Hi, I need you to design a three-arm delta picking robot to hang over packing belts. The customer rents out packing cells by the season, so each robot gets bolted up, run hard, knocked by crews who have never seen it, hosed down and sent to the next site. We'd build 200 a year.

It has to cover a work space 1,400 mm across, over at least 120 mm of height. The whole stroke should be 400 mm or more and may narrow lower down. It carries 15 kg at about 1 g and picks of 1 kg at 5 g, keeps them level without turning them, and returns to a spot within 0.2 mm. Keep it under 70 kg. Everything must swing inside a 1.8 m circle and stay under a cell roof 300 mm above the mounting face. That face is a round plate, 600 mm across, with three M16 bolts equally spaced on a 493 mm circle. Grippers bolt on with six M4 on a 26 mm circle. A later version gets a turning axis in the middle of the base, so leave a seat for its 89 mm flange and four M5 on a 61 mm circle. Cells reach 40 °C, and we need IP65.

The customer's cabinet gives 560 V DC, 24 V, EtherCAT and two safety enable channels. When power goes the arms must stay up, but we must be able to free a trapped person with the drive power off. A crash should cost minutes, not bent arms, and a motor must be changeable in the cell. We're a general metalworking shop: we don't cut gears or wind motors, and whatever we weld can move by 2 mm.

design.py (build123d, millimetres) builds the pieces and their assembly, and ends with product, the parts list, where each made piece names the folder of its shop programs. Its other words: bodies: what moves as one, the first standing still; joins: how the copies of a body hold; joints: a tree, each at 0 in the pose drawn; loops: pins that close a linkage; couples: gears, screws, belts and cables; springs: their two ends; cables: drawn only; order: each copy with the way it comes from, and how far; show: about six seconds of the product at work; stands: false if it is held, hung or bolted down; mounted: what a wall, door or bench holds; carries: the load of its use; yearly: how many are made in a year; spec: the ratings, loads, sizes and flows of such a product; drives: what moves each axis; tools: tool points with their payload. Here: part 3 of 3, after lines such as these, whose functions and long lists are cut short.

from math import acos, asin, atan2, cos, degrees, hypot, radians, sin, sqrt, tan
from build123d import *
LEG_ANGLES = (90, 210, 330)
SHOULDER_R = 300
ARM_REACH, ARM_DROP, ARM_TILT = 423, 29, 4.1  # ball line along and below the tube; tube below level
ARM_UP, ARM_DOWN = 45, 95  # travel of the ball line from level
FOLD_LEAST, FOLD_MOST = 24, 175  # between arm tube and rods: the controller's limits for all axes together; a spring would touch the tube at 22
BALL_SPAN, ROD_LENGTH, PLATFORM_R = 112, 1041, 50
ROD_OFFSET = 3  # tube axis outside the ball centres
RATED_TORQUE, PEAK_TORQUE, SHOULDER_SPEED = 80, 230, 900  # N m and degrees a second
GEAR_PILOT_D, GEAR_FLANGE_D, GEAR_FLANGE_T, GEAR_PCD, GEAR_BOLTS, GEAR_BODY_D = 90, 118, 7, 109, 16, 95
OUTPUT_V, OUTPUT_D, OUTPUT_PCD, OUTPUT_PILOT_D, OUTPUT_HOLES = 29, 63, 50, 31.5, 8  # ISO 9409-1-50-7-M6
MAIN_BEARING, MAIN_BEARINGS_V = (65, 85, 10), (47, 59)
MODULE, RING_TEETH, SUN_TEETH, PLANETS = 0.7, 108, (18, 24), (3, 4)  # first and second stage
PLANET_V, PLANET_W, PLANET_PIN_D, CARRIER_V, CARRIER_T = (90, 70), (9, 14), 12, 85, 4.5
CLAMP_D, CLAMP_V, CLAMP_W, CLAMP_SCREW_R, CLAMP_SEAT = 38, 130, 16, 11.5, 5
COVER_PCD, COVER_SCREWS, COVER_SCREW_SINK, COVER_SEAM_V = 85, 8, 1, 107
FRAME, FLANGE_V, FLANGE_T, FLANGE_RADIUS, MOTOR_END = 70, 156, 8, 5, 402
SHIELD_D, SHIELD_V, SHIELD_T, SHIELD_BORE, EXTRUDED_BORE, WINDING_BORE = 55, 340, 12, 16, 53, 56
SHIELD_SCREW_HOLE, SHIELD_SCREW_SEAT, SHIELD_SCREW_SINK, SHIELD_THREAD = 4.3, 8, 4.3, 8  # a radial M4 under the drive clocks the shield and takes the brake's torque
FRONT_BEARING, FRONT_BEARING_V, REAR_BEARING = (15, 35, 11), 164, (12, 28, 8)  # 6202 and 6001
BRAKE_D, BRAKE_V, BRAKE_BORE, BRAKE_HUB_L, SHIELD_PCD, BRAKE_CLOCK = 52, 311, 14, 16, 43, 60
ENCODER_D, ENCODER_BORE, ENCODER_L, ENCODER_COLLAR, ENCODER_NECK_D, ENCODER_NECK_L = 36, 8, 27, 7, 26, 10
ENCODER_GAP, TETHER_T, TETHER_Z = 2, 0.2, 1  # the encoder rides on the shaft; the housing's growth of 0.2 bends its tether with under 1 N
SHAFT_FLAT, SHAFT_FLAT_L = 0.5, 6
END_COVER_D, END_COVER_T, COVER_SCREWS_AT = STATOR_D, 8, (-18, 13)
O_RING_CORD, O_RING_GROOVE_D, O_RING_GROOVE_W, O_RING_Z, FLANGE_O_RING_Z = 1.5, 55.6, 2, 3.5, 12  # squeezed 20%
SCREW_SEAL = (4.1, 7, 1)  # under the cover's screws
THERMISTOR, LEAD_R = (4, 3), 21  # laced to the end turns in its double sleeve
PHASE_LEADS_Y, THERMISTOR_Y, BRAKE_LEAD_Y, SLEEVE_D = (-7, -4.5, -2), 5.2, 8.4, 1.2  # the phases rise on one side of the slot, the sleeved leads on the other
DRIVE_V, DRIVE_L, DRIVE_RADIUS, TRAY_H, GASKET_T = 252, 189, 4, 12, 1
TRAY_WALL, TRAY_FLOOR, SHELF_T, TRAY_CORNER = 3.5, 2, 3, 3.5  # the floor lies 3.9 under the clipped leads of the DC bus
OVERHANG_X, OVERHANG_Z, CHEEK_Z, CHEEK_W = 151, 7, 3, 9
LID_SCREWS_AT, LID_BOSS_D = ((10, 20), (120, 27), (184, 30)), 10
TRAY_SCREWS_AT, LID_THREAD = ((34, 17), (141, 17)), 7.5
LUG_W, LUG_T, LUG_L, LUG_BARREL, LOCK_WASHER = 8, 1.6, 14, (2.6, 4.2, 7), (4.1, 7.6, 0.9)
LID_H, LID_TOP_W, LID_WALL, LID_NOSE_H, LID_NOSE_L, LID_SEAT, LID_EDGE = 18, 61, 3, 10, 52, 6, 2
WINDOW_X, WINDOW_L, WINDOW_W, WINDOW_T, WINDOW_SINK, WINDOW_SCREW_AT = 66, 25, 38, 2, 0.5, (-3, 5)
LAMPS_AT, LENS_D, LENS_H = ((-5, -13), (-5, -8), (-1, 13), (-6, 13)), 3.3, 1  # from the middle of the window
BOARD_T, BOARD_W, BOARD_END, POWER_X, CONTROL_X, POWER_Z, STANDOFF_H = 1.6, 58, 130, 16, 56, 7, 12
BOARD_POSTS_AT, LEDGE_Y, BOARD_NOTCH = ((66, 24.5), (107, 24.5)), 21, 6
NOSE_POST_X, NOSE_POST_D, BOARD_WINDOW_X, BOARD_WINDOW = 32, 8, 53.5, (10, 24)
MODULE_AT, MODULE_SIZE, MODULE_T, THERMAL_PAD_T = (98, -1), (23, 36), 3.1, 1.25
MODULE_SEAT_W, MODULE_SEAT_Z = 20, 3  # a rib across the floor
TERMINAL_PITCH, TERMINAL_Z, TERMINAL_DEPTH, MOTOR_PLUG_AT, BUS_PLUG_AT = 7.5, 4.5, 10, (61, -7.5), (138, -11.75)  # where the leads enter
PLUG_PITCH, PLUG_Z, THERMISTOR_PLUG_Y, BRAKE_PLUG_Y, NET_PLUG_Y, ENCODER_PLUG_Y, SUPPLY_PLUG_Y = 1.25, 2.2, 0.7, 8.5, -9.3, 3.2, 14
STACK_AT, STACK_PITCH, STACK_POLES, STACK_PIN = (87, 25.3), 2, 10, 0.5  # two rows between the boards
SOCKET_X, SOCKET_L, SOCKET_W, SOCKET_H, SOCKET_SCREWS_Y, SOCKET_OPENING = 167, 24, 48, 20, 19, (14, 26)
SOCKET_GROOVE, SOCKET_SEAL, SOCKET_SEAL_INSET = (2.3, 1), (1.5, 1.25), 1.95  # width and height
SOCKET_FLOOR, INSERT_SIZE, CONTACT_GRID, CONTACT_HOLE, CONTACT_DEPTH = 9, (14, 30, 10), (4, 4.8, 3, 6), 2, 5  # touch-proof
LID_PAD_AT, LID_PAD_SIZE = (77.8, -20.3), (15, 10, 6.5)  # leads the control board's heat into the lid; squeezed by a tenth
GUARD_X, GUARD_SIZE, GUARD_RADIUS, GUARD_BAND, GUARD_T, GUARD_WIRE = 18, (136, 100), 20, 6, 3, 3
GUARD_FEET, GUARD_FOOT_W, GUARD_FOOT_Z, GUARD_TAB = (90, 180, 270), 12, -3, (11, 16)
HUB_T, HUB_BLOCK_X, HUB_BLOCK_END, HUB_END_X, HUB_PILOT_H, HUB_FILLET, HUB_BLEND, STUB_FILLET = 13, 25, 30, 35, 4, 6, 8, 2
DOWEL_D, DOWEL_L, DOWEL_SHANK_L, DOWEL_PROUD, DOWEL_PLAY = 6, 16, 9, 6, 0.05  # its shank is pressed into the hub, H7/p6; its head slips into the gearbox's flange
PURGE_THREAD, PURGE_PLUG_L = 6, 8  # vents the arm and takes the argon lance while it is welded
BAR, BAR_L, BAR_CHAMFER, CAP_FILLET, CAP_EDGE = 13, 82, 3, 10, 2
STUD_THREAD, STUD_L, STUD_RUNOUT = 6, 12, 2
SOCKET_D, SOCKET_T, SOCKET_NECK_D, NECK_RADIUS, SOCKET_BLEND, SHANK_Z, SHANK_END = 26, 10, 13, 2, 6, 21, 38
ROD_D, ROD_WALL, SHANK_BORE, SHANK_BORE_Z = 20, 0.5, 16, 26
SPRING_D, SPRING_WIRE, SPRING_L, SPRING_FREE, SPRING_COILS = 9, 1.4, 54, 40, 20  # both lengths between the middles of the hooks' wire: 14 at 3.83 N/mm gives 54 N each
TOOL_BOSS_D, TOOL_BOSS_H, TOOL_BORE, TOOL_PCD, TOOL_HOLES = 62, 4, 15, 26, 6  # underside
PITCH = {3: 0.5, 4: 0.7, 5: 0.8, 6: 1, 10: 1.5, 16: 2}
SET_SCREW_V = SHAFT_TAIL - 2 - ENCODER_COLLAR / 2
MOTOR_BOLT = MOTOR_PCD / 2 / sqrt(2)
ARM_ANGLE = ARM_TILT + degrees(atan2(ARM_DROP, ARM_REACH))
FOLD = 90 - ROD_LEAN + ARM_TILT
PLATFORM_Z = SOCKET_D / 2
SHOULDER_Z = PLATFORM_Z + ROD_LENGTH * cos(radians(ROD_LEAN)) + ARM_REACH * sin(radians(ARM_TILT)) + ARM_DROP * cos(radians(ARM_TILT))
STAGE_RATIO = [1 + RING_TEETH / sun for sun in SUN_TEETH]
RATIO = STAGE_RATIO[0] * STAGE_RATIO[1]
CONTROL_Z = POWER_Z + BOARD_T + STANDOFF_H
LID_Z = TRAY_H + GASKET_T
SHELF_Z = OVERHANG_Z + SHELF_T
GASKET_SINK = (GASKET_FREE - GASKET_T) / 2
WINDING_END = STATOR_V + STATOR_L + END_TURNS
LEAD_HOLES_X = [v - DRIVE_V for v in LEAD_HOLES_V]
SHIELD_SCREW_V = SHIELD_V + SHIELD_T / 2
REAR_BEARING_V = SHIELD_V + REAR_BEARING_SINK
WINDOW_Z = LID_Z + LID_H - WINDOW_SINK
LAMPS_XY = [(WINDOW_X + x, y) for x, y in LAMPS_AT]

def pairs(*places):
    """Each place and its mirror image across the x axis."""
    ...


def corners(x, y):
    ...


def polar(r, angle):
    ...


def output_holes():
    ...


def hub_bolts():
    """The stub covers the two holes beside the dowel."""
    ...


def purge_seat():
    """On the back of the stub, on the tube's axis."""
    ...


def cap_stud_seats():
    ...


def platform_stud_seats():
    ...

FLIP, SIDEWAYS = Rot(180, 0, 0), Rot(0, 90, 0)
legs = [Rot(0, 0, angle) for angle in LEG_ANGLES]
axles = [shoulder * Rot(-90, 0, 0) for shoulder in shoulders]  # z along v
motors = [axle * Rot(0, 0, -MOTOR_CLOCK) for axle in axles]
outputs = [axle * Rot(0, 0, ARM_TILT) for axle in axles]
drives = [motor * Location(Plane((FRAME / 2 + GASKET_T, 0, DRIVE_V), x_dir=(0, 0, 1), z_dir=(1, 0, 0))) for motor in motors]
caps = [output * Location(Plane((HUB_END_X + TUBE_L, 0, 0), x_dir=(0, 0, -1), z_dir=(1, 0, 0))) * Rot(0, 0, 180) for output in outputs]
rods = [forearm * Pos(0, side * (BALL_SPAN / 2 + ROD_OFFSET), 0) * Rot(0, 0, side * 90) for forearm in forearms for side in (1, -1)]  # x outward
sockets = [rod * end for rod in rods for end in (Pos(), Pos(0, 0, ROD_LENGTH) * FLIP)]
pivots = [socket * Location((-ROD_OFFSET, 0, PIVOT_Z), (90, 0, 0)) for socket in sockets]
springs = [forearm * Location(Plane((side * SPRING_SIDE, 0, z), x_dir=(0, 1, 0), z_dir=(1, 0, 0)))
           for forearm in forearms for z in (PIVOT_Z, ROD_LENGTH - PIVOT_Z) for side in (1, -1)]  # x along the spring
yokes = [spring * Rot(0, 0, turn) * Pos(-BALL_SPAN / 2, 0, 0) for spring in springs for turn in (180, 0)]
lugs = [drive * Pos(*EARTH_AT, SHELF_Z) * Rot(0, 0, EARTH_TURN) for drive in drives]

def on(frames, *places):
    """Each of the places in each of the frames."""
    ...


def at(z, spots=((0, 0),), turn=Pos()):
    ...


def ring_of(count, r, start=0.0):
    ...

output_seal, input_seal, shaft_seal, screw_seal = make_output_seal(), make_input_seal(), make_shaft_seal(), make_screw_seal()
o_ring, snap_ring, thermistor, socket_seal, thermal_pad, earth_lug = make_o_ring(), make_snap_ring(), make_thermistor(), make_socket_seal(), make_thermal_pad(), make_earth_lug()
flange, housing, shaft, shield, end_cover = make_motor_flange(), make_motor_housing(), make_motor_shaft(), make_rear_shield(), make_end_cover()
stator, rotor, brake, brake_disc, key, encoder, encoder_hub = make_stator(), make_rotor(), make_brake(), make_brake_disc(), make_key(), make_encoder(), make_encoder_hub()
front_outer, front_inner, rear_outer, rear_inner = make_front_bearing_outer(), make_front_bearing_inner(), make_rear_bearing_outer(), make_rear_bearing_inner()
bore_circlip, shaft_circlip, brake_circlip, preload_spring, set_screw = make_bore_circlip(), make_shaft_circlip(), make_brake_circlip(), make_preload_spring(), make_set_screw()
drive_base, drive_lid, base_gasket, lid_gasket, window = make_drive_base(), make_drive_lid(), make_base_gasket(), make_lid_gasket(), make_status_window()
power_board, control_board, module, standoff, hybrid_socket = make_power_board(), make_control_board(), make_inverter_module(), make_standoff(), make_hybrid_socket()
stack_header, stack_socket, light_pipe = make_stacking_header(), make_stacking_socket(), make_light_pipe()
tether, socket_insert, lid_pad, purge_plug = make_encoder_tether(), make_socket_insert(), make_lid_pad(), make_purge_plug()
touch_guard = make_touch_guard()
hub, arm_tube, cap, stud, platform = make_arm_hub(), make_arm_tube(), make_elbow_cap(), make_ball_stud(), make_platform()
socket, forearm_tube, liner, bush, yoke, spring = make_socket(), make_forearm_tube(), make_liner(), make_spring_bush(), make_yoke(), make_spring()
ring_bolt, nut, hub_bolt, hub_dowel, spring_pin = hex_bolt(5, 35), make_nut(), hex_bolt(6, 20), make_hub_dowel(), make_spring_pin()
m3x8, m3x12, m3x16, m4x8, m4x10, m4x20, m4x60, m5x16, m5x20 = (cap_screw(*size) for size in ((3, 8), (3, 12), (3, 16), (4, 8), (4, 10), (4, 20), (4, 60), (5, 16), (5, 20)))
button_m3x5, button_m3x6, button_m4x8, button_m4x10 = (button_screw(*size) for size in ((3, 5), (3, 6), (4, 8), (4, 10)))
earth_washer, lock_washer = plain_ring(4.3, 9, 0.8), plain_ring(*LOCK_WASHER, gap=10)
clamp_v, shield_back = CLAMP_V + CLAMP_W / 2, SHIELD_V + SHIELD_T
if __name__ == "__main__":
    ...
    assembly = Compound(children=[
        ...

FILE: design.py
        *[place * rear_outer for place in on(motors, *at(REAR_BEARING_V))],  # Rear bearing outer ring
        *[place * rear_inner for place in on(motors, *at(REAR_BEARING_V))],  # Rear bearing inner ring
        *[place * preload_spring for place in on(motors, *at(REAR_BEARING_V + REAR_BEARING[2]))],  # Preload spring
        *[place * shield for place in on(motors, *at(SHIELD_V))],  # Rear shield
        *[place * snap_ring for place in on(motors, *at(shield_back))],  # Shield snap ring
        *[place * m4x10 for place in on(motors, Pos(FRAME / 2 - SHIELD_SCREW_SINK, 0, SHIELD_SCREW_V) * SIDEWAYS)],  # Shield screw
        *[place * encoder for place in on(motors, *at(shield_back))],  # Encoder
        *[place * encoder_hub for place in on(motors, *at(shield_back))],  # Encoder hub
        *[place * tether for place in on(motors, *at(shield_back))],  # Encoder tether
        *[place * m3x8 for place in on(motors, *at(shield_back + TETHER_Z + TETHER_T, ring_of(2, SHIELD_PCD / 2, 90)))],  # Encoder screw
        *[place * set_screw for place in on(motors, Pos(ENCODER_BORE / 2 - SHAFT_FLAT + 5, 0, SET_SCREW_V) * SIDEWAYS)],  # Encoder set screw
        *[place * end_cover for place in on(motors, *at(MOTOR_END - END_COVER_T))],  # End cover
        *[place * o_ring for place in on(motors, *at(MOTOR_END - END_COVER_T + O_RING_Z))],  # Cover O-ring
        *[place * screw_seal for place in on(motors, *at(MOTOR_END, pairs(COVER_SCREWS_AT)))],  # Screw seal
        *[place * m4x60 for place in on(motors, *at(MOTOR_END + SCREW_SEAL[2], pairs(COVER_SCREWS_AT)))],  # End cover screw

        *[place * base_gasket for place in on(drives, *at(-GASKET_T - GASKET_SINK))],  # Base gasket
        *[place * drive_base for place in drives],  # Drive base
        *[place * button_m4x10 for place in on(drives, *at(TRAY_FLOOR, pairs(*TRAY_SCREWS_AT)))],  # Drive base screw
        *[place * socket_seal for place in on(drives, Pos(SOCKET_X, 0, OVERHANG_Z - SOCKET_GROOVE[1]))],  # Hybrid socket seal
        *[place * hybrid_socket for place in on(drives, Pos(SOCKET_X, 0, OVERHANG_Z))],  # Hybrid socket
        *[place * socket_insert for place in on(drives, Pos(SOCKET_X, 0, OVERHANG_Z - SOCKET_FLOOR - INSERT_SIZE[2]))],  # Hybrid socket insert
        *[place * m3x8 for place in on(drives, *at(SHELF_Z, pairs((SOCKET_X, SOCKET_SCREWS_Y))))],  # Hybrid socket screw
        *[place * earth_lug for place in lugs],  # Earth lug
        *[place * lock_washer for place in on(lugs, *at(LUG_T))],  # Earth lock washer
        *[place * button_m4x8 for place in on(lugs, *at(LUG_T + LOCK_WASHER[2]))],  # Drive earth screw
        *[place * thermal_pad for place in on(drives, Pos(*MODULE_AT, (MODULE_SEAT_Z + POWER_Z - MODULE_T) / 2))],  # Thermal pad
        *[place * module for place in on(drives, Pos(*MODULE_AT, POWER_Z - MODULE_T))],  # Inverter module
        *[place * power_board for place in on(drives, *at(POWER_Z))],  # Power board
        *[place * button_m3x6 for place in on(drives, Pos(NOSE_POST_X, 0, POWER_Z + BOARD_T))],  # Power board screw
        *[place * stack_header for place in on(drives, Pos(*STACK_AT, POWER_Z + BOARD_T))],  # Stacking header
        *[place * stack_socket for place in on(drives, Pos(*STACK_AT, CONTROL_Z))],  # Stacking socket
        *[place * standoff for place in on(drives, *at(POWER_Z + BOARD_T, pairs(*BOARD_POSTS_AT)))],  # Standoff
        *[place * control_board for place in on(drives, *at(CONTROL_Z))],  # Control board
        *[place * button_m3x6 for place in on(drives, *at(CONTROL_Z + BOARD_T, pairs(*BOARD_POSTS_AT)))],  # Control board screw
        *[place * lid_pad for place in on(drives, Pos(*LID_PAD_AT, (CONTROL_Z + BOARD_T + LID_Z + LID_H - LID_WALL) / 2))],  # Lid pad
        *[place * lid_gasket for place in on(drives, *at(TRAY_H - GASKET_SINK))],  # Lid gasket
        *[place * drive_lid for place in on(drives, *at(LID_Z))],  # Drive lid
        *[place * m3x12 for place in on(drives, *at(LID_Z + LID_SEAT, pairs(*LID_SCREWS_AT)))],  # Lid screw
        *[place * window for place in on(drives, Pos(WINDOW_X, 0, WINDOW_Z))],  # Status window
        *[place * light_pipe for place in on(drives, *at(WINDOW_Z + WINDOW_T, LAMPS_XY))],  # Light pipe
        *[place * button_m3x5 for place in on(drives, Pos(WINDOW_X, 0, WINDOW_Z) * Pos(*WINDOW_SCREW_AT, WINDOW_T))],  # Window screw
        *[place * touch_guard for place in on(motors, *at(FLANGE_V))],  # Touch guard
        *[place * m4x10 for place in on(motors, *[Rot(0, 0, turn) * Pos(FRAME / 2 + GUARD_T, 0, FLANGE_V + FLANGE_T / 2) * SIDEWAYS for turn in GUARD_FEET])],  # Guard screw

        *[place * hub_dowel for place in on(outputs, Pos(OUTPUT_PCD / 2, 0, OUTPUT_V + DOWEL_PROUD - DOWEL_L))],  # Hub dowel
        *[place * hub for place in outputs],  # Arm hub
        *[place * purge_plug for place in on(outputs, purge_seat())],  # Purge plug
        *[place * hub_bolt for place in on(outputs, *at(OUTPUT_V - HUB_T, hub_bolts(), FLIP))],  # Hub bolt
        *[place * arm_tube for place in on(outputs, Pos(HUB_END_X, 0, 0) * SIDEWAYS)],  # Arm tube
        *[place * cap for place in caps],  # Elbow cap
        *[place * stud for place in on(caps, *cap_stud_seats()) + on([Pos(0, 0, PLATFORM_Z)], *platform_stud_seats())],  # Ball stud
        *[place * forearm_tube for place in on(rods, *at(SHANK_END))],  # Forearm tube
        *[place * socket for place in sockets],  # Socket
        *[place * liner for place in on(sockets, Pos(-ROD_OFFSET, 0, 0) * SIDEWAYS)],  # Liner
        *[place * spring_pin for place in pivots],  # Spring pin
        *[place * bush for place in on(pivots, Pos(0, 0, ROD_D / 2), FLIP * Pos(0, 0, ROD_D / 2))],  # Spring bush
        *[place * yoke for place in yokes],  # Yoke
        *[place * spring for place in on(springs, Pos(-SPRING_L / 2, 0, 0) * SIDEWAYS)],  # Spring
        Pos(0, 0, PLATFORM_Z) * platform,  # Platform
    ])


def copies(name, leg, each=1):
    """The copies of a piece in one leg (0, 1, 2), of which every leg has `each`."""
    return [f"{name}-{leg * each + k + 1}" for k in range(each)]


def of_leg(leg, *names):
    """The copies in that leg of several pieces; (name, count) where a leg has more than one."""
    return [copy for name in names for copy in (copies(name, leg) if isinstance(name, str) else copies(name[0], leg, name[1]))]


def point(frame, x=0.0, y=0.0, z=0.0):
    return [round(c, 4) for c in (frame * Pos(x, y, z)).position]


def way(frame, x=0.0, y=0.0, z=0.0):
    return [round(c, 7) for c in (frame * Pos(x, y, z)).position - frame.position]


def made(folder, material, finish, **more):
    return {"folder": folder, "material": material, "finish": finish, **more}

def bought(name, finish, grams, material="steel", **more):
    return {"bought": name, "finish": finish, "material": material, "grams": grams, **more}


def female(d, spots, start, end):
    return [{"male": False, "d": d, "pitch": PITCH[d], "from": [x, y, start], "to": [x, y, end]} for x, y in spots]


def stud_threads(seats):
    return [{"male": False, "d": STUD_THREAD, "pitch": 1, "from": point(seat, z=-STUD_RUNOUT - 0.5), "to": point(seat, z=-STUD_L - 2)} for seat in seats]


STAINLESS, ALUMINIUM = "stainless steel 304", "aluminium 6061-T6"
BLASTED, POLISHED, BLACK, BLUE = "stainless steel", "stainless steel", "#2a2c2e paint", "#8c93bd plastic"
GEARBOX = f"planetary gearbox, size 010 with flange output, two stages, {RATIO:g}:1, {PEAK_TORQUE} N m, 1 arcmin at most"
MOTOR = "frameless servo motor 58 u6 x 85, bore 18, 560 V DC bus, 2.2 N m at 3 A, 8.7 N m at 12 A, 6000 rpm"
BRAKE = "spring-applied holding brake for servo motors, 3 N m, 24 V 11 W, class F, bore 14, 52 x 29, each lead in a sleeve of its own, tested at 4 kV"
HYBRID = ("hybrid socket with locking lever and flange seal, IP65, keyed, to 125 C; it and its cable's plug are touch-proof (IP2X) when apart: "
          "DC bus 700 V 20 A, earth, 24 V, two enable channels, brake release pair, motion bus in and out")
INVERTER = ("three-phase inverter module 1200 V 15 A with gate drivers, bootstrap supplies, active-high interlocked inputs, its own 25 A trip with a fault output, "
            "NTC and open emitters, insulated back, case to 125 C")
ENCODER = "multi-turn absolute encoder 36, hollow shaft 8, RS-485, 5 V, to 115 C, on its own bearings, with a spring-plate tether (axial 0.5, radial 0.1)"
GEARBOX_FIXED = ("Gearbox case", "Gearbox cover", ("Gearbox cover screw", COVER_SCREWS), "Motor adapter", ("Output bearing outer ring", 2), "Input bearing outer ring", "Output seal", "Input seal")
GEARBOX_MOVING = ("Gearbox output", ("Output bearing inner ring", 2), "Gearbox carrier", ("First planet", PLANETS[0]), ("Second planet", PLANETS[1]), "Gearbox input", "Input bearing inner ring")

# Every screw but the earth screws goes in with medium thread-locker; the joins name it only on the ball studs, purge plugs and window screws
pieces = {
    "Base plate": made("base_plate", STAINLESS, BLASTED),
    "Boss": made("boss", STAINLESS, BLASTED),
    "Bracket": made("bracket", STAINLESS, BLASTED),
    "Gusset": made("gusset", STAINLESS, BLASTED),
    "Rib": made("rib", STAINLESS, BLASTED),
    "Seat ring": made("seat_ring", STAINLESS, BLASTED),
    "Gearbox bolt": {"bought": "ISO4017 M5x35", "finish": "stainless steel"},  # A4-80, 6 N m
    "Gearbox nut": {"bought": "ISO7040 M5", "finish": "stainless steel"},
    "Gearbox case": bought(GEARBOX, "#b9bbba paint", 1250),
    "Gearbox cover": bought(GEARBOX, "#3a3b3b paint", 300, "aluminium"),
    "Gearbox cover screw": bought(GEARBOX, "steel", 2),
    "Motor adapter": bought(GEARBOX, "aluminium", 240, "aluminium", threads=female(5, corners(MOTOR_BOLT, MOTOR_BOLT), FLANGE_V, FLANGE_V - 15) + [
        {"male": False, "d": 10, "pitch": 1, "from": [FRAME / 2 - 2, CLAMP_SCREW_R, CLAMP_V + CLAMP_W / 2], "to": [FRAME / 2 - 12, CLAMP_SCREW_R, CLAMP_V + CLAMP_W / 2]}]),
    "Gearbox output": bought(GEARBOX, "blackened steel", 950, threads=female(6, output_holes(), OUTPUT_V, OUTPUT_V + 12)),
    "Gearbox carrier": bought(GEARBOX, "steel", 160),
    "Gearbox input": bought(GEARBOX, "steel", 210, threads=[
        {"male": False, "d": 5, "pitch": 0.8, "from": [-1, CLAMP_SCREW_R, CLAMP_V + CLAMP_W / 2], "to": [-14, CLAMP_SCREW_R, CLAMP_V + CLAMP_W / 2]}]),
    "First planet": bought(GEARBOX, "steel", 45),
    "Second planet": bought(GEARBOX, "steel", 60),
    "Output bearing outer ring": bought(GEARBOX, "steel", 85),
    "Output bearing inner ring": bought(GEARBOX, "steel", 45),
    "Input bearing outer ring": bought(GEARBOX, "steel", 28),
    "Input bearing inner ring": bought(GEARBOX, "steel", 14),
    "Output seal": bought(GEARBOX, "#6b4218 rubber", 20, "rubber FKM"),
    "Input seal": bought(GEARBOX, "#6b4218 rubber", 7, "rubber FKM"),
    "Clamp screw": {"bought": "ISO4762 M5x16"},
    "Access plug": bought("screw plug DIN 908 M10 x 1", "zinc steel", 7, threads=[{"male": True, "d": 10, "pitch": 1, "from": [0, 0, 0], "to": [0, 0, -8]}]),
    "Motor flange": made("motor_flange", ALUMINIUM, BLACK),
    "Flange O-ring": {"bought": "ORING 55x1.5"},
    "Motor screw": {"bought": "ISO4762 M5x20", "finish": "stainless steel"},
    "Flange screw": {"bought": "ISO4762 M3x12"},
    "Earth washer": {"bought": "ISO7089 M4"},
    "Earth screw": {"bought": "ISO4762 M4x8", "finish": "blackened steel"},
    "Motor housing": made("motor_housing", "aluminium 6063-T6", BLACK),
    "Stator": bought(MOTOR, "copper", 1150),
    "Thermistor": bought("winding temperature sensor NTC 10k, 180 C, bead and leads double-sleeved: reinforced insulation to IEC 61800-5-1 for 1000 V, tested at 4 kV", "white plastic", 0.1, "polyester"),
    "Rotor": bought(MOTOR, "steel", 350),
    "Motor shaft": made("motor_shaft", "alloy steel 42CrMo4", "steel"),
    "Shaft seal": bought("radial shaft seal DIN 3760 A 15 x 26 x 7, FKM", "#6b4218 rubber", 4, "rubber FKM"),
    "Front bearing outer ring": {"bought": "BEARING 6202"},
    "Front bearing inner ring": {"bought": "BEARING 6202"},
    "Bore circlip": bought("bore circlip DIN 472 35 x 1.5", "blackened steel", 3, "spring steel", flexible=True),
    "Shaft circlip": bought("shaft circlip DIN 471 15 x 1", "blackened steel", 1, "spring steel", flexible=True),
    "Brake": bought(BRAKE, "zinc steel", 290, threads=female(3, ring_of(3, SHIELD_PCD / 2, BRAKE_CLOCK), SHIELD_V - BRAKE_V, SHIELD_V - BRAKE_V - 6)),
    "Brake disc": bought(BRAKE, "steel", 50),
    "Brake key": bought("parallel key DIN 6885 A 5 x 5 x 12", "steel", 2),
    "Brake circlip": bought("shaft circlip DIN 471 14 x 1", "blackened steel", 0.65, "spring steel", flexible=True),
    "Brake screw": {"bought": "ISO4762 M3x16"},
    "Rear bearing outer ring": {"bought": "BEARING 6001"},
    "Rear bearing inner ring": {"bought": "BEARING 6001"},
    "Preload spring": bought("wave spring washer for bearing 6001, 27.6 x 23 x 0.3, 40 N", "steel", 0.43, "spring steel", flexible=True),
    "Rear shield": made("rear_shield", ALUMINIUM, "aluminium"),
    "Shield snap ring": bought("flat snap ring for bores SB 55, 1.5 thick", "blackened steel", 4, "spring steel", flexible=True),
    "Shield screw": {"bought": "ISO4762 M4x10"},
    "Encoder": bought(ENCODER, "black plastic", 50, "plastic"),
    "Encoder hub": bought(ENCODER, "steel", 25, threads=[
        {"male": False, "d": 3, "pitch": 0.5, "from": [8.5, 0, SET_SCREW_V - SHIELD_V - SHIELD_T], "to": [4, 0, SET_SCREW_V - SHIELD_V - SHIELD_T]}]),
    "Encoder tether": bought(ENCODER, "stainless steel", 1.5, "stainless spring steel 301"),
    "Encoder screw": {"bought": "ISO4762 M3x8"},
    "Encoder set screw": {"bought": "ISO4026 M3x5"},
    "End cover": made("end_cover", ALUMINIUM, BLACK),
    "Cover O-ring": {"bought": "ORING 55x1.5"},
    "Screw seal": bought("bonded seal washer M4, 4.1 x 7 x 1, stainless steel with NBR lip", "stainless steel", 0.15, "stainless steel"),
    "End cover screw": {"bought": "ISO4762 M4x60", "finish": "stainless steel"},
    "Base gasket": made("base_gasket", "foam", "black rubber"),  # closed-cell EPDM
    "Drive base": made("drive_base", ALUMINIUM, "aluminium"),
    "Drive base screw": {"bought": "ISO7380 M4x10"},
    "Hybrid socket seal": bought(HYBRID, "black rubber", 0.3, "rubber EPDM"),
    "Hybrid socket": bought(HYBRID, "zinc steel", 70, "zinc", threads=female(3, pairs((0, SOCKET_SCREWS_Y)), 0, -5.5)),
    "Hybrid socket insert": bought(HYBRID, "black plastic", 8, "PBT-GF30 V0"),
    "Hybrid socket screw": {"bought": "ISO4762 M3x8"},
    "Earth lug": bought("bare ring terminal 2.5 mm2, M4", "tin", 1.2, "copper, tinned"),
    "Earth lock washer": bought("spring lock washer M4, DIN 127 B, 4.1 x 7.6 x 0.9", "steel", 0.2, "spring steel"),
    "Drive earth screw": {"bought": "ISO7380 M4x8"},
    "Thermal pad": bought("self-adhesive thermal gap pad 23 x 36 x 1.25, 5 W/mK", "grey rubber", 2.5, "silicone"),
    "Inverter module": bought(INVERTER, "black plastic", 7, "plastic"),
    "Power board": made("power_board", "FR4", "green"),
    "Power board screw": {"bought": "ISO7380 M3x6"},
    "Stacking header": bought("board stacking header 2 x 10, pitch 2, 0.5 square pins, 11 over the board, 3 A, to 125 C", "black plastic", 1, "plastic"),
    "Stacking socket": bought("board socket 2 x 10, pitch 2, 4.5 high, 3 A, to 125 C", "black plastic", 0.7, "plastic"),
    "Standoff": bought("male-female hexagon standoff M3 x 12 + 6", "brass", 2, "brass",
                       threads=[{"male": True, "d": 3, "pitch": 0.5, "from": [0, 0, 0], "to": [0, 0, -6]}, *female(3, [(0, 0)], STANDOFF_H, STANDOFF_H - 7)]),
    "Control board": made("control_board", "FR4", "green"),
    "Control board screw": {"bought": "ISO7380 M3x6"},
    "Lid pad": bought("self-adhesive thermal gap pad 15 x 10 x 6.5, 5 W/mK", "grey rubber", 2.5, "silicone"),
    "Lid gasket": made("lid_gasket", "foam", "#d8d8d4 rubber"),  # closed-cell EPDM
    "Drive lid": made("drive_lid", "aluminium A356", "#665c60 paint"),
    "Lid screw": {"bought": "ISO4762 M3x12", "finish": "stainless steel"},
    "Status window": made("status_window", "PC", "white plastic"),
    "Light pipe": bought("panel light pipe 3 x 9, round lens", "clear", 0.1, "PC"),
    "Window screw": {"bought": "ISO7380 M3x5", "finish": "stainless steel"},
    "Touch guard": made("touch_guard", STAINLESS, BLASTED),
    "Guard screw": {"bought": "ISO4762 M4x10", "finish": "stainless steel"},
    "Hub dowel": bought(f"hardened stepped dowel pin, shank {DOWEL_D} p6 x {DOWEL_SHANK_L}, head {DOWEL_D - DOWEL_PLAY:g} h6 x {DOWEL_L - DOWEL_SHANK_L}, steel", "steel", 3.5),
    "Arm hub": made("arm_hub", STAINLESS, POLISHED,  # cast as CF8, like the elbow cap
                    threads=[{"male": False, "d": PURGE_THREAD, "pitch": PITCH[PURGE_THREAD], "from": point(purge_seat()), "to": point(purge_seat(), z=-PURGE_PLUG_L - 2)}]),
    "Purge plug": {"bought": "ISO4026 M6x8", "finish": "stainless steel"},  # set flush in anaerobic thread sealant
    "Hub bolt": {"bought": "ISO4017 M6x20", "finish": "#5c5c2c paint"},  # 12.9 at 15 N m; the finish is olive zinc flake
    "Arm tube": made("arm_tube", STAINLESS, POLISHED),
    "Elbow cap": made("elbow_cap", STAINLESS, POLISHED, threads=stud_threads(cap_stud_seats())),
    "Ball stud": made("ball_stud", "stainless steel 316", POLISHED,  # cold-drawn bar, yield 380 MPa
                      threads=[{"male": True, "d": STUD_THREAD, "pitch": 1, "from": [0, 0, -STUD_RUNOUT], "to": [0, 0, -STUD_L]}]),
    "Forearm tube": made("forearm_tube", STAINLESS, POLISHED),  # hard drawn, yield 650 MPa
    "Socket": made("socket", STAINLESS, POLISHED),
    "Liner": made("liner", "acetal (POM)", BLUE),
    "Spring pin": made("spring_pin", STAINLESS, POLISHED),
    "Spring bush": made("spring_bush", "acetal (POM)", BLUE),
    "Yoke": made("yoke", "stainless spring steel 301", "stainless steel"),
    "Spring": made("spring", STAINLESS, "stainless steel"),
    "Platform": made("platform", ALUMINIUM, "aluminium", threads=stud_threads(platform_stud_seats())),
}

bodies, joints, joins, loops, couples, drives_ = {"base": []}, [], [], [], [], []
bodies["platform"] = ["Platform-1", *[f"Ball stud-{n}" for n in range(7, 13)]]
for k in range(3):
    n, motor, axis = k + 1, motors[k], way(axles[k], z=1)
    one = {name: f"{name}-{n}" for name in pieces}
    shoulder, arm, rotor_body = f"shoulder {n}", f"upper arm {n}", f"rotor {n}"

    bodies[arm] = of_leg(k, "Gearbox output", ("Output bearing inner ring", 2), ("Second planet", PLANETS[1]), "Hub dowel", "Arm hub", "Purge plug", ("Hub bolt", len(hub_bolts())), "Arm tube", "Elbow cap", ("Ball stud", 2))
    bodies[f"carrier {n}"] = of_leg(k, "Gearbox carrier", ("First planet", PLANETS[0]))
    bodies[rotor_body] = of_leg(k, "Gearbox input", "Input bearing inner ring", "Clamp screw", "Motor shaft", "Rotor", "Front bearing inner ring", "Shaft circlip", "Brake disc", "Brake key",
                                "Brake circlip", "Rear bearing inner ring", "Encoder hub", "Encoder set screw")
    joints += [{"name": shoulder, "type": "hinge", "on": "base", "moves": arm, "at": point(motor, z=MAIN_BEARINGS_V[1]), "axis": axis,
                "range": [round(-ARM_UP - ARM_ANGLE), round(ARM_DOWN - ARM_ANGLE)]},
               {"name": f"carrier {n}", "type": "hinge", "on": "base", "moves": f"carrier {n}", "at": point(motor, z=CARRIER_V), "axis": axis},
               {"name": f"motor {n}", "type": "hinge", "on": "base", "moves": rotor_body, "at": point(motor, z=FRONT_BEARING_V + 5), "axis": axis}]
    couples += [{"follows": f"carrier {n}", "drive": shoulder, "ratio": STAGE_RATIO[1], "between": [one["Gearbox carrier"], one["Gearbox output"]], "unit": True},
                {"follows": f"motor {n}", "drive": f"carrier {n}", "ratio": STAGE_RATIO[0], "between": [one["Gearbox input"], one["Gearbox carrier"]], "unit": True}]
    drives_.append({"joint": shoulder, "by": [one["Stator"], one["Rotor"]], "rated": RATED_TORQUE, "peak": PEAK_TORQUE, "speed": SHOULDER_SPEED, "brake": True})
    joins += [[one[a], "Base plate-1", "weld"] for a in ("Boss", "Bracket", "Gusset", "Rib")]  # TIG fillets and plug welds
    joins += [[one[a], one[b], kind] for a, b, kind in (
        ("Gusset", "Bracket", "weld"), ("Rib", "Bracket", "weld"), ("Seat ring", "Bracket", "weld"), ("Arm tube", "Arm hub", "weld"), ("Arm tube", "Elbow cap", "weld"),
        ("Purge plug", "Arm hub", "glue"), ("Status window", "Drive lid", "glue"), ("Window screw", "Drive lid", "glue"), ("Thermistor", "Stator", "glue"), ("Stator", "Motor housing", "press"),
        ("Rotor", "Motor shaft", "glue"), ("Gearbox input", "Motor shaft", "clamp"), ("Shaft seal", "Motor flange", "press"),
        ("Front bearing inner ring", "Motor shaft", "press"), ("Rear bearing inner ring", "Motor shaft", "press"), ("Brake key", "Motor shaft", "press"),
        ("Bore circlip", "Motor flange", "snap"), ("Shaft circlip", "Motor shaft", "snap"), ("Brake circlip", "Motor shaft", "snap"), ("Shield snap ring", "Motor housing", "snap"),
        ("Thermal pad", "Drive base", "glue"), ("Lid pad", "Control board", "glue"), ("Inverter module", "Power board", "solder"), ("Stacking header", "Power board", "solder"),
        ("Stacking socket", "Control board", "solder"), ("Hub dowel", "Arm hub", "press"))]
    joins += [[pipe, one["Status window"], "glue"] for pipe in copies("Light pipe", k, len(LAMPS_AT))]
    joins += [[stud_copy, seat, "glue"] for group_of, seat in ((k, one["Elbow cap"]), (k + 3, "Platform-1")) for stud_copy in copies("Ball stud", group_of, 2)]

    for side, letter in enumerate("ab"):
        r, rod = 2 * k + side, f"rod {n}{letter}"
        bodies[rod] = [f"Forearm tube-{r + 1}", *of_leg(r, ("Socket", 2), ("Liner", 2), ("Spring pin", 2), ("Spring bush", 4))]
        for s in (2 * r, 2 * r + 1):
            joins += [[f"Socket-{s + 1}", f"Forearm tube-{r + 1}", "weld"], [f"Liner-{s + 1}", f"Socket-{s + 1}", "snap"], [f"Spring pin-{s + 1}", f"Socket-{s + 1}", "glue"],
                      *[[bush_copy, f"Spring pin-{s + 1}", "press"] for bush_copy in copies("Spring bush", s, 2)]]
        foot, elbow = (point(sockets[2 * r + end], -ROD_OFFSET) for end in (0, 1))
        joints.append({"name": f"elbow {n}{letter}", "type": "ball", "on": arm, "moves": rod, "at": elbow, "axis": axis,
                       "range": {"tilt": [-45, 45], "lean": [-45, 45], "turn": [round(FOLD - FOLD_MOST), round(FOLD - FOLD_LEAST)]}})
        if r == 0:
            joints.append({"name": "wrist", "type": "ball", "on": rod, "moves": "platform", "at": foot, "axis": axis, "range": {"tilt": [-45, 45], "lean": [-45, 45]}})
        else:
            loops.append({"between": [rod, "platform"], "type": "ball", "at": foot, "axis": way(rods[r], z=1)})
    for s in range(4 * k, 4 * k + 4):  # a spring keeps its length in work, so it moves as one with the yokes that it hooks into
        link, frame = f"spring link {s + 1}", springs[s]
        bodies[link] = [f"Spring-{s + 1}", *copies("Yoke", s, 2)]
        joints.append({"name": f"spring pivot {s + 1}", "type": "hinge", "on": f"rod {n}a", "moves": link, "at": point(frame, BALL_SPAN / 2), "axis": way(frame, z=1), "range": [-45, 45]})
        loops.append({"between": [link, f"rod {n}b"], "at": point(frame, -BALL_SPAN / 2), "axis": way(frame, z=1)})


def put(what, frame=Pos(), x=0.0, y=0.0, z=0.0):
    """An assembly step: the copies come from (x, y, z) of that frame."""
    step = {"put": [what] if isinstance(what, str) else what}
    travel = hypot(x, y, z)
    return {**step, "from": way(frame, x / travel, y / travel, z / travel), "travel": travel} if travel else step


def group(name, *steps):
    return {"group": name, "steps": list(steps)}


def base_steps(k):
    """The weldment is tacked and welded in a jig, then faced and bored as a whole, with its bosses as the datum."""
    def part(name):
        return copies(name, k)

    return [put(part("Boss"), z=30),
            group(f"bracket {k + 1}", put(part("Bracket")), put(part("Gusset"), motors[k], z=30), put(part("Seat ring"), motors[k], z=40)),
            put(f"@bracket {k + 1}", z=-180), put(part("Rib"), z=-180)]


def drive_unit_steps(k):
    """Motor, drive and gearbox are built on the bench, and go into the seat ring from behind."""
    n, motor, drive = k + 1, motors[k], drives[k]

    def along(travel, *names):
        return put(of_leg(k, *names), motor, z=travel)

    def down(travel, *names):
        return put(of_leg(k, *names), drive, z=travel)

    nuts = copies("Gearbox nut", k, GEAR_BOLTS)
    # The two upper motor screws are laid into their reliefs, and tightened with the short leg of an angled key.
    upper_screws = [{"put": [screw], "path": [way(motor, z=22), way(motor, 30, side * 30)]} for screw, side in zip(copies("Motor screw", k, 4), (1, -1))]
    return [
        group(f"rotor {n}", along(0, "Motor shaft"), along(-170, "Rotor"), down(20, "Brake key"), along(90, "Brake", "Brake disc"), along(70, "Brake circlip"),
              along(60, "Rear bearing outer ring", "Rear bearing inner ring"), along(50, "Preload spring"), along(60, "Rear shield"), along(70, ("Brake screw", 3))),
        group(f"flange {n}", along(0, "Motor flange"), along(30, "Front bearing outer ring", "Front bearing inner ring"), along(20, "Bore circlip"), along(20, "Flange O-ring")),
        group(f"stator {n}", along(0, "Stator"), along(10, "Thermistor")),
        group(f"end cover {n}", along(0, "End cover"), along(-15, "Cover O-ring")),
        group(f"tray {n}", down(0, "Drive base"), down(-30, "Hybrid socket", "Hybrid socket insert", "Hybrid socket seal"), down(20, ("Hybrid socket screw", 2)),
              down(15, "Earth lug"), down(15, "Earth lock washer"), down(20, "Drive earth screw")),
        group(f"power stage {n}", down(0, "Power board"), down(-10, "Inverter module"), down(10, "Stacking header")),
        group(f"controller {n}", down(0, "Control board"), down(-10, "Stacking socket")),
        group(f"lid {n}", down(0, "Drive lid"), down(10, "Status window"), down(15, "Window screw"), down(15, ("Light pipe", len(LAMPS_AT)))),
        group(f"gearbox {n}", along(0, *GEARBOX_FIXED, *GEARBOX_MOVING), down(50, "Clamp screw")),
        group(f"drive unit {n}", along(0, "Motor housing"), put(f"@stator {n}", motor, z=-180), put(f"@rotor {n}", motor, z=290), along(60, "Shield snap ring"), down(20, "Shield screw"),
              put(f"@flange {n}", motor, z=-60), along(-50, ("Flange screw", 4)), along(-45, "Shaft circlip"), along(-40, "Shaft seal"),
              along(60, "Encoder", "Encoder hub", "Encoder tether"), along(65, ("Encoder screw", 2)), down(45, "Encoder set screw"), put(f"@end cover {n}", motor, z=20),
              along(10, ("Screw seal", 2)), along(70, ("End cover screw", 2)),
              down(10, "Earth washer"), down(15, "Earth screw"), put(f"@gearbox {n}", motor, z=-40),
              put(copies("Motor screw", k, 4)[2:], motor, z=270), *upper_screws, down(20, "Access plug"),  # the clamp screw is tightened before its hole is plugged
              down(10, "Base gasket"), put(f"@tray {n}", drive, z=40), down(30, ("Drive base screw", 4)), down(15, "Thermal pad"), put(f"@power stage {n}", drive, z=20),
              down(20, "Power board screw"), down(25, ("Standoff", 4)), put(f"@controller {n}", drive, z=15), down(15, ("Control board screw", 4)),
              down(15, "Lid pad"), down(20, "Lid gasket"), put(f"@lid {n}", drive, z=20), down(30, ("Lid screw", 6))),
        put(f"@drive unit {n}", motor, z=300), along(-45, ("Gearbox bolt", GEAR_BOLTS)),
        {"put": nuts[:3], "path": [way(motor, z=140), way(legs[k], x=-70), [0, 0, -150]]}, put(nuts[3:-2], motor, z=400), put(nuts[-2:], motor, z=60),
        put(copies("Touch guard", k), motor, z=300),
        *[put(screw, motor * Rot(0, 0, turn), x=20) for screw, turn in zip(copies("Guard screw", k, len(GUARD_FEET)), GUARD_FEET)]]


def arm_steps(k):
    """The welding jig takes the hub by pilot and dowel hole and the cap by its cross-bar. Argon goes in by a thin lance through the purge hole and leaves round it.
    The stud seats are then cut from the hub's flange, and the hole is plugged. The dowel is pressed in on the bench, with the hub's stub on a vee anvil."""
    output, studs = outputs[k], zip(copies("Ball stud", k, 2), cap_stud_seats())
    return [group(f"upper arm {k + 1}", put(copies("Arm hub", k)), put(copies("Arm tube", k), output, x=30), put(copies("Elbow cap", k), output, x=20),
                  put(copies("Purge plug", k), output, x=-20), put(copies("Hub dowel", k), output, z=20), *[put(copy, caps[k] * seat, z=20) for copy, seat in studs]),
            put(f"@upper arm {k + 1}", output, z=-20), put(copies("Hub bolt", k, len(hub_bolts())), output, z=-50)]


def rod_steps(r):
    """The sockets are welded on first, their bores on two parallel plugs of a jig, which clock them and set the length.
    Retaining compound seals each pin, and its two bushes shut it in. A stand holds rods and platform until the springs are on."""
    ends = (2 * r, 2 * r + 1)
    return [group(f"rod {r + 1}", put(f"Forearm tube-{r + 1}"), *[put(f"Socket-{s + 1}", sockets[s], z=-15) for s in ends], put(copies("Spring pin", r, 2), rods[r], y=40),
                  put(copies("Liner", r, 2), rods[r], x=-25),
                  *[put(copy, pivots[s], z=side * 15) for s in ends for copy, side in zip(copies("Spring bush", s, 2), (1, -1))]),
            put(f"@rod {r + 1}", rods[r], x=12)]


# Each yoke is clipped round its bush from the side, its lip springing open by 0.5. The springs go on last, each drawn over the short tails of its two yokes; a yoke is never clipped on against its spring.
order = [put("Base plate-1"), *[step for build in (base_steps, drive_unit_steps, arm_steps) for k in range(3) for step in build(k)], *rod_steps(0),
         group("platform", put("Platform-1"), *[put(f"Ball stud-{s + 7}", seat, z=20) for s, seat in enumerate(platform_stud_seats())]), put("@platform", rods[0], x=-12),
         *[step for r in range(1, 6) for step in rod_steps(r)],
         {"put": copies("Yoke", 0, len(yokes)), "in_place": "opened"},
         *[put(f"Spring-{s + 1}", frame, z=-30 if s % 2 else 30) for s, frame in enumerate(springs)]]


def lead(drive, d, colour, *stations):
    """A lead in a drive, through (x, y, z) in the direction (dx, dz)."""
    return {"d": d, "finish": f"{colour} plastic", "through": [["base", point(drive, x, y, z), way(drive, dx, 0, dz)] for x, y, z, dx, dz in stations]}


def earth_lead(drive, lug):
    return {"d": LUG_BARREL[0], "finish": "#a8c020 plastic",
            "through": [["base", point(drive, SOCKET_X - 3, 4, OVERHANG_Z), way(drive, z=1)], ["base", point(drive, SOCKET_X - 4, 13, OVERHANG_Z + 9), way(drive, -0.6, 0.8)],
                        ["base", point(lug, LUG_L, 0, LUG_BARREL[1] / 2), way(lug, -1)]]}


def leads(drive):
    axis, (front, rear) = -FRAME / 2 - GASKET_T, LEAD_HOLES_X
    winding, brake, encoder = WINDING_END - DRIVE_V, BRAKE_V - DRIVE_V, SHIELD_V + SHIELD_T + ENCODER_GAP + ENCODER_L - DRIVE_V
    low, high, start, bend = POWER_Z + BOARD_T + TERMINAL_Z, CONTROL_Z + BOARD_T + PLUG_Z, axis + LEAD_R, front - winding

    def rise(y, plug_x, plug_y, z):
        return (front, y, start + bend, 0, 1), (front, (y + plug_y) / 2, z - bend, 0, 1), (plug_x, plug_y, z, 1, 0)

    def from_socket(y, plug_y):
        return (SOCKET_X + 3, y, OVERHANG_Z, 0, 1), (SOCKET_X + 3 - high + OVERHANG_Z, y, high, -1, 0), (BOARD_END, plug_y, high, -1, 0)

    def sleeved_pair(colour, root_x, heading, y, plug_y):
        return [lead(drive, SLEEVE_D, colour, (root_x, y + side, start, *heading), (front + side, y + side, start + bend, 0, 1), (front + side, y + side, low - bend, 0, 1),
                     (front + side, plug_y + side, high - bend, 0, 1), (front + bend, plug_y + side, high, 1, 0)) for side in (PLUG_PITCH / 2, -PLUG_PITCH / 2)]

    phases = [(y, MOTOR_PLUG_AT[1] + k * TERMINAL_PITCH, colour) for y, k, colour in zip(PHASE_LEADS_Y, (-1, 0, 1), ("brown", "black", "grey"))]
    return [*[lead(drive, 2, colour, (winding, y, start, 1, 0), *rise(y, MOTOR_PLUG_AT[0], plug_y, low), (MOTOR_PLUG_AT[0] + TERMINAL_DEPTH, plug_y, low, 1, 0)) for y, plug_y, colour in phases],
            *sleeved_pair("white", winding + THERMISTOR[1], (1, 1), THERMISTOR_Y, THERMISTOR_PLUG_Y),
            *sleeved_pair("yellow", brake, (-1, 0), BRAKE_LEAD_Y, BRAKE_PLUG_Y),
            lead(drive, 2.4, "green", (encoder, 0, axis + 13, 1, 0), (rear + 3, 0, axis + 24, 0, 1), (rear + 3, ENCODER_PLUG_Y, high - 9, 0, 1), (BOARD_END, ENCODER_PLUG_Y, high, -1, 0)),
            *[lead(drive, 2.2, colour, (SOCKET_X - 3, y, OVERHANG_Z, 0, 1), (SOCKET_X - 11, y, OVERHANG_Z + 8, -1, 0),
                   *[(BUS_PLUG_AT[0] - depth, BUS_PLUG_AT[1] + side * TERMINAL_PITCH / 2, low, -1, 0) for depth in (0, TERMINAL_DEPTH)])
              for y, side, colour in ((-10, -1, "red"), (-5, 1, "blue"))],
            lead(drive, 3.4, "grey", *from_socket(10, SUPPLY_PLUG_Y)), lead(drive, 4, "violet", *from_socket(NET_PLUG_Y, NET_PLUG_Y))]


def go_to(x, y, drop, seconds):
    move = {}
    for n, leg in enumerate(LEG_ANGLES, 1):
        u, v = polar(hypot(x, y), degrees(atan2(y, x)) - leg)
        out, down, arm = u + PLATFORM_R - SHOULDER_R, SHOULDER_Z - PLATFORM_Z + drop, hypot(ARM_REACH, ARM_DROP)
        fold = acos((arm ** 2 + out ** 2 + down ** 2 + v ** 2 - ROD_LENGTH ** 2) / (2 * arm * hypot(out, down)))
        move[f"shoulder {n}"] = round(degrees(atan2(down, out) - fold) - ARM_ANGLE, 1)
    return {"move": move, "seconds": seconds}


# The work space is 1400 across from 100 above this pose to 60 below it, and narrows over the rest of its stroke of 468; in it the springs stay 7 clear of the arm tubes.
show = [go_to(*place) for place in ((-480, -150, 80, 0.6), (-480, -150, 230, 0.35), (-480, -150, 80, 0.35), (0, 0, 30, 0.5), (480, 150, 80, 0.5), (480, 150, 260, 0.4), (480, 150, 80, 0.4),
                                    (0, -450, 80, 0.65), (0, -450, 230, 0.35), (0, -450, 80, 0.35), (0, 300, 100, 0.65), (0, 300, 380, 0.45), (0, 0, 0, 0.6))]

product = {
    "name": "Three-arm delta picking robot, 1400 mm, 15 kg",
    "yearly": 200,
    "pieces": pieces,
    "bodies": bodies,
    "joins": joins,
    "joints": joints,
    "loops": loops,
    "couples": couples,
    "drives": drives_,  # 15 kg at the rim of the work space asks 77 N m at rest; the brake holds 115
    "tools": [{"on": "Platform-1", "at": [0, 0, round(PLATFORM_Z - BAR / 2 - TOOL_BOSS_H, 2)], "payload_kg": 15}],
    "springs": [{"copy": f"Spring-{s + 1}", "from": [f"spring link {s + 1}", point(frame, SPRING_L / 2)], "to": [f"spring link {s + 1}", point(frame, -SPRING_L / 2)]} for s, frame in enumerate(springs)],
    # Rails, for each drive, through its hybrid socket: DC bus 560 V (700 V at most), 12 A peak, fused at the cabinet's shared supply (red and blue leads, power board J1), with a link of 6 uF.
    # Unplugged, the link bleeds to 60 V in 10 s; no finger reaches it meanwhile, as the socket's contacts lie sunk in their insulator.
    # 24 V 0.15 A, fused in the cabinet (grey cable, control board J1), and from it 5 V 0.35 A, 3.3 V 0.35 A, 2.5 V 80 mA and 1.2 V 90 mA; in the same cable enable channel 1, 24 V 0.55 A, and channel 2, 24 V 20 mA.
    # Gate supply: 15 V 55 mA from channel 1, reinforced like all that crosses the power board's barrier of 7 mm. The stacking header carries it and the signals between the boards.
    # Motor, 3 A rated and 12 A peak: inverter module 1200 V 15 A; brown, black and grey leads from power board J2. Two phase currents, the bus voltage, and the module's temperature and fault line
    # come back to the controller, which blocks the gates and closes the brake at a fault or at 750 V. Thermistor: two white leads to control board J5.
    # Its bead and leads, and the brake's leads, are sleeved to match the barrier (reinforced, 4 kV) all the way from the winding to their plugs.
    # Brake, 24 V 0.46 A: two yellow leads from J4, fed by channel 1, through Q2, which channel 2 holds on, and the controller's Q1; a diode and a zener let it close quickly.
    # Release by hand: a two-pole hold-to-run button for each axis, at the guard door, lays 24 V from a battery across the release pair of the grey cable. It needs no bus, enable or software, and arms nothing.
    # Encoder, 5 V and RS-485: green four-core cable to J3. Motion bus, EtherCAT in and out with distributed clocks: violet eight-core cable to J2. No two plugs of a drive are alike.
    # Stop button and guard, in the cabinet: its relay lets the axes ramp down, then opens both enable channels. Either one alone takes the gate supply away and closes the brake, without software;
    # channel 2 also leaves the gate signals' isolator low. The controller reads both channels and the brake's switches back.
    # Heat: at rated duty in a cell of 40 C the motor housing reaches 90 C, the lid 84 C and the boards about 100 C; all in a drive is rated for 105 C or more.
    # The controller lowers the current from 100 C at the module or 130 C in the winding.
    # Earth: green-yellow lead from the socket to its own screw in the drive base, whose bare sole and stops touch unpainted seats on motor and lid; a second screw on each motor flange takes the strap.
    "cables": [cable for drive, lug in zip(drives, lugs) for cable in (*leads(drive), earth_lead(drive, lug))],
    "order": order,
    "show": show,
    "stands": False,
    "mounted": ["Boss-1", "Boss-2", "Boss-3"],
    "carries": [{"on": ["Platform-1"], "newtons": 150}],
    "spec": {"grams": 62000, "volts": 560, "ip": 65, "mates": [["Boss-1", "M16"], ["Platform-1", f"PCD {TOOL_PCD}"]], "loads": [{"joint": "shoulder 1", "newton_metres": PEAK_TORQUE}]},
}
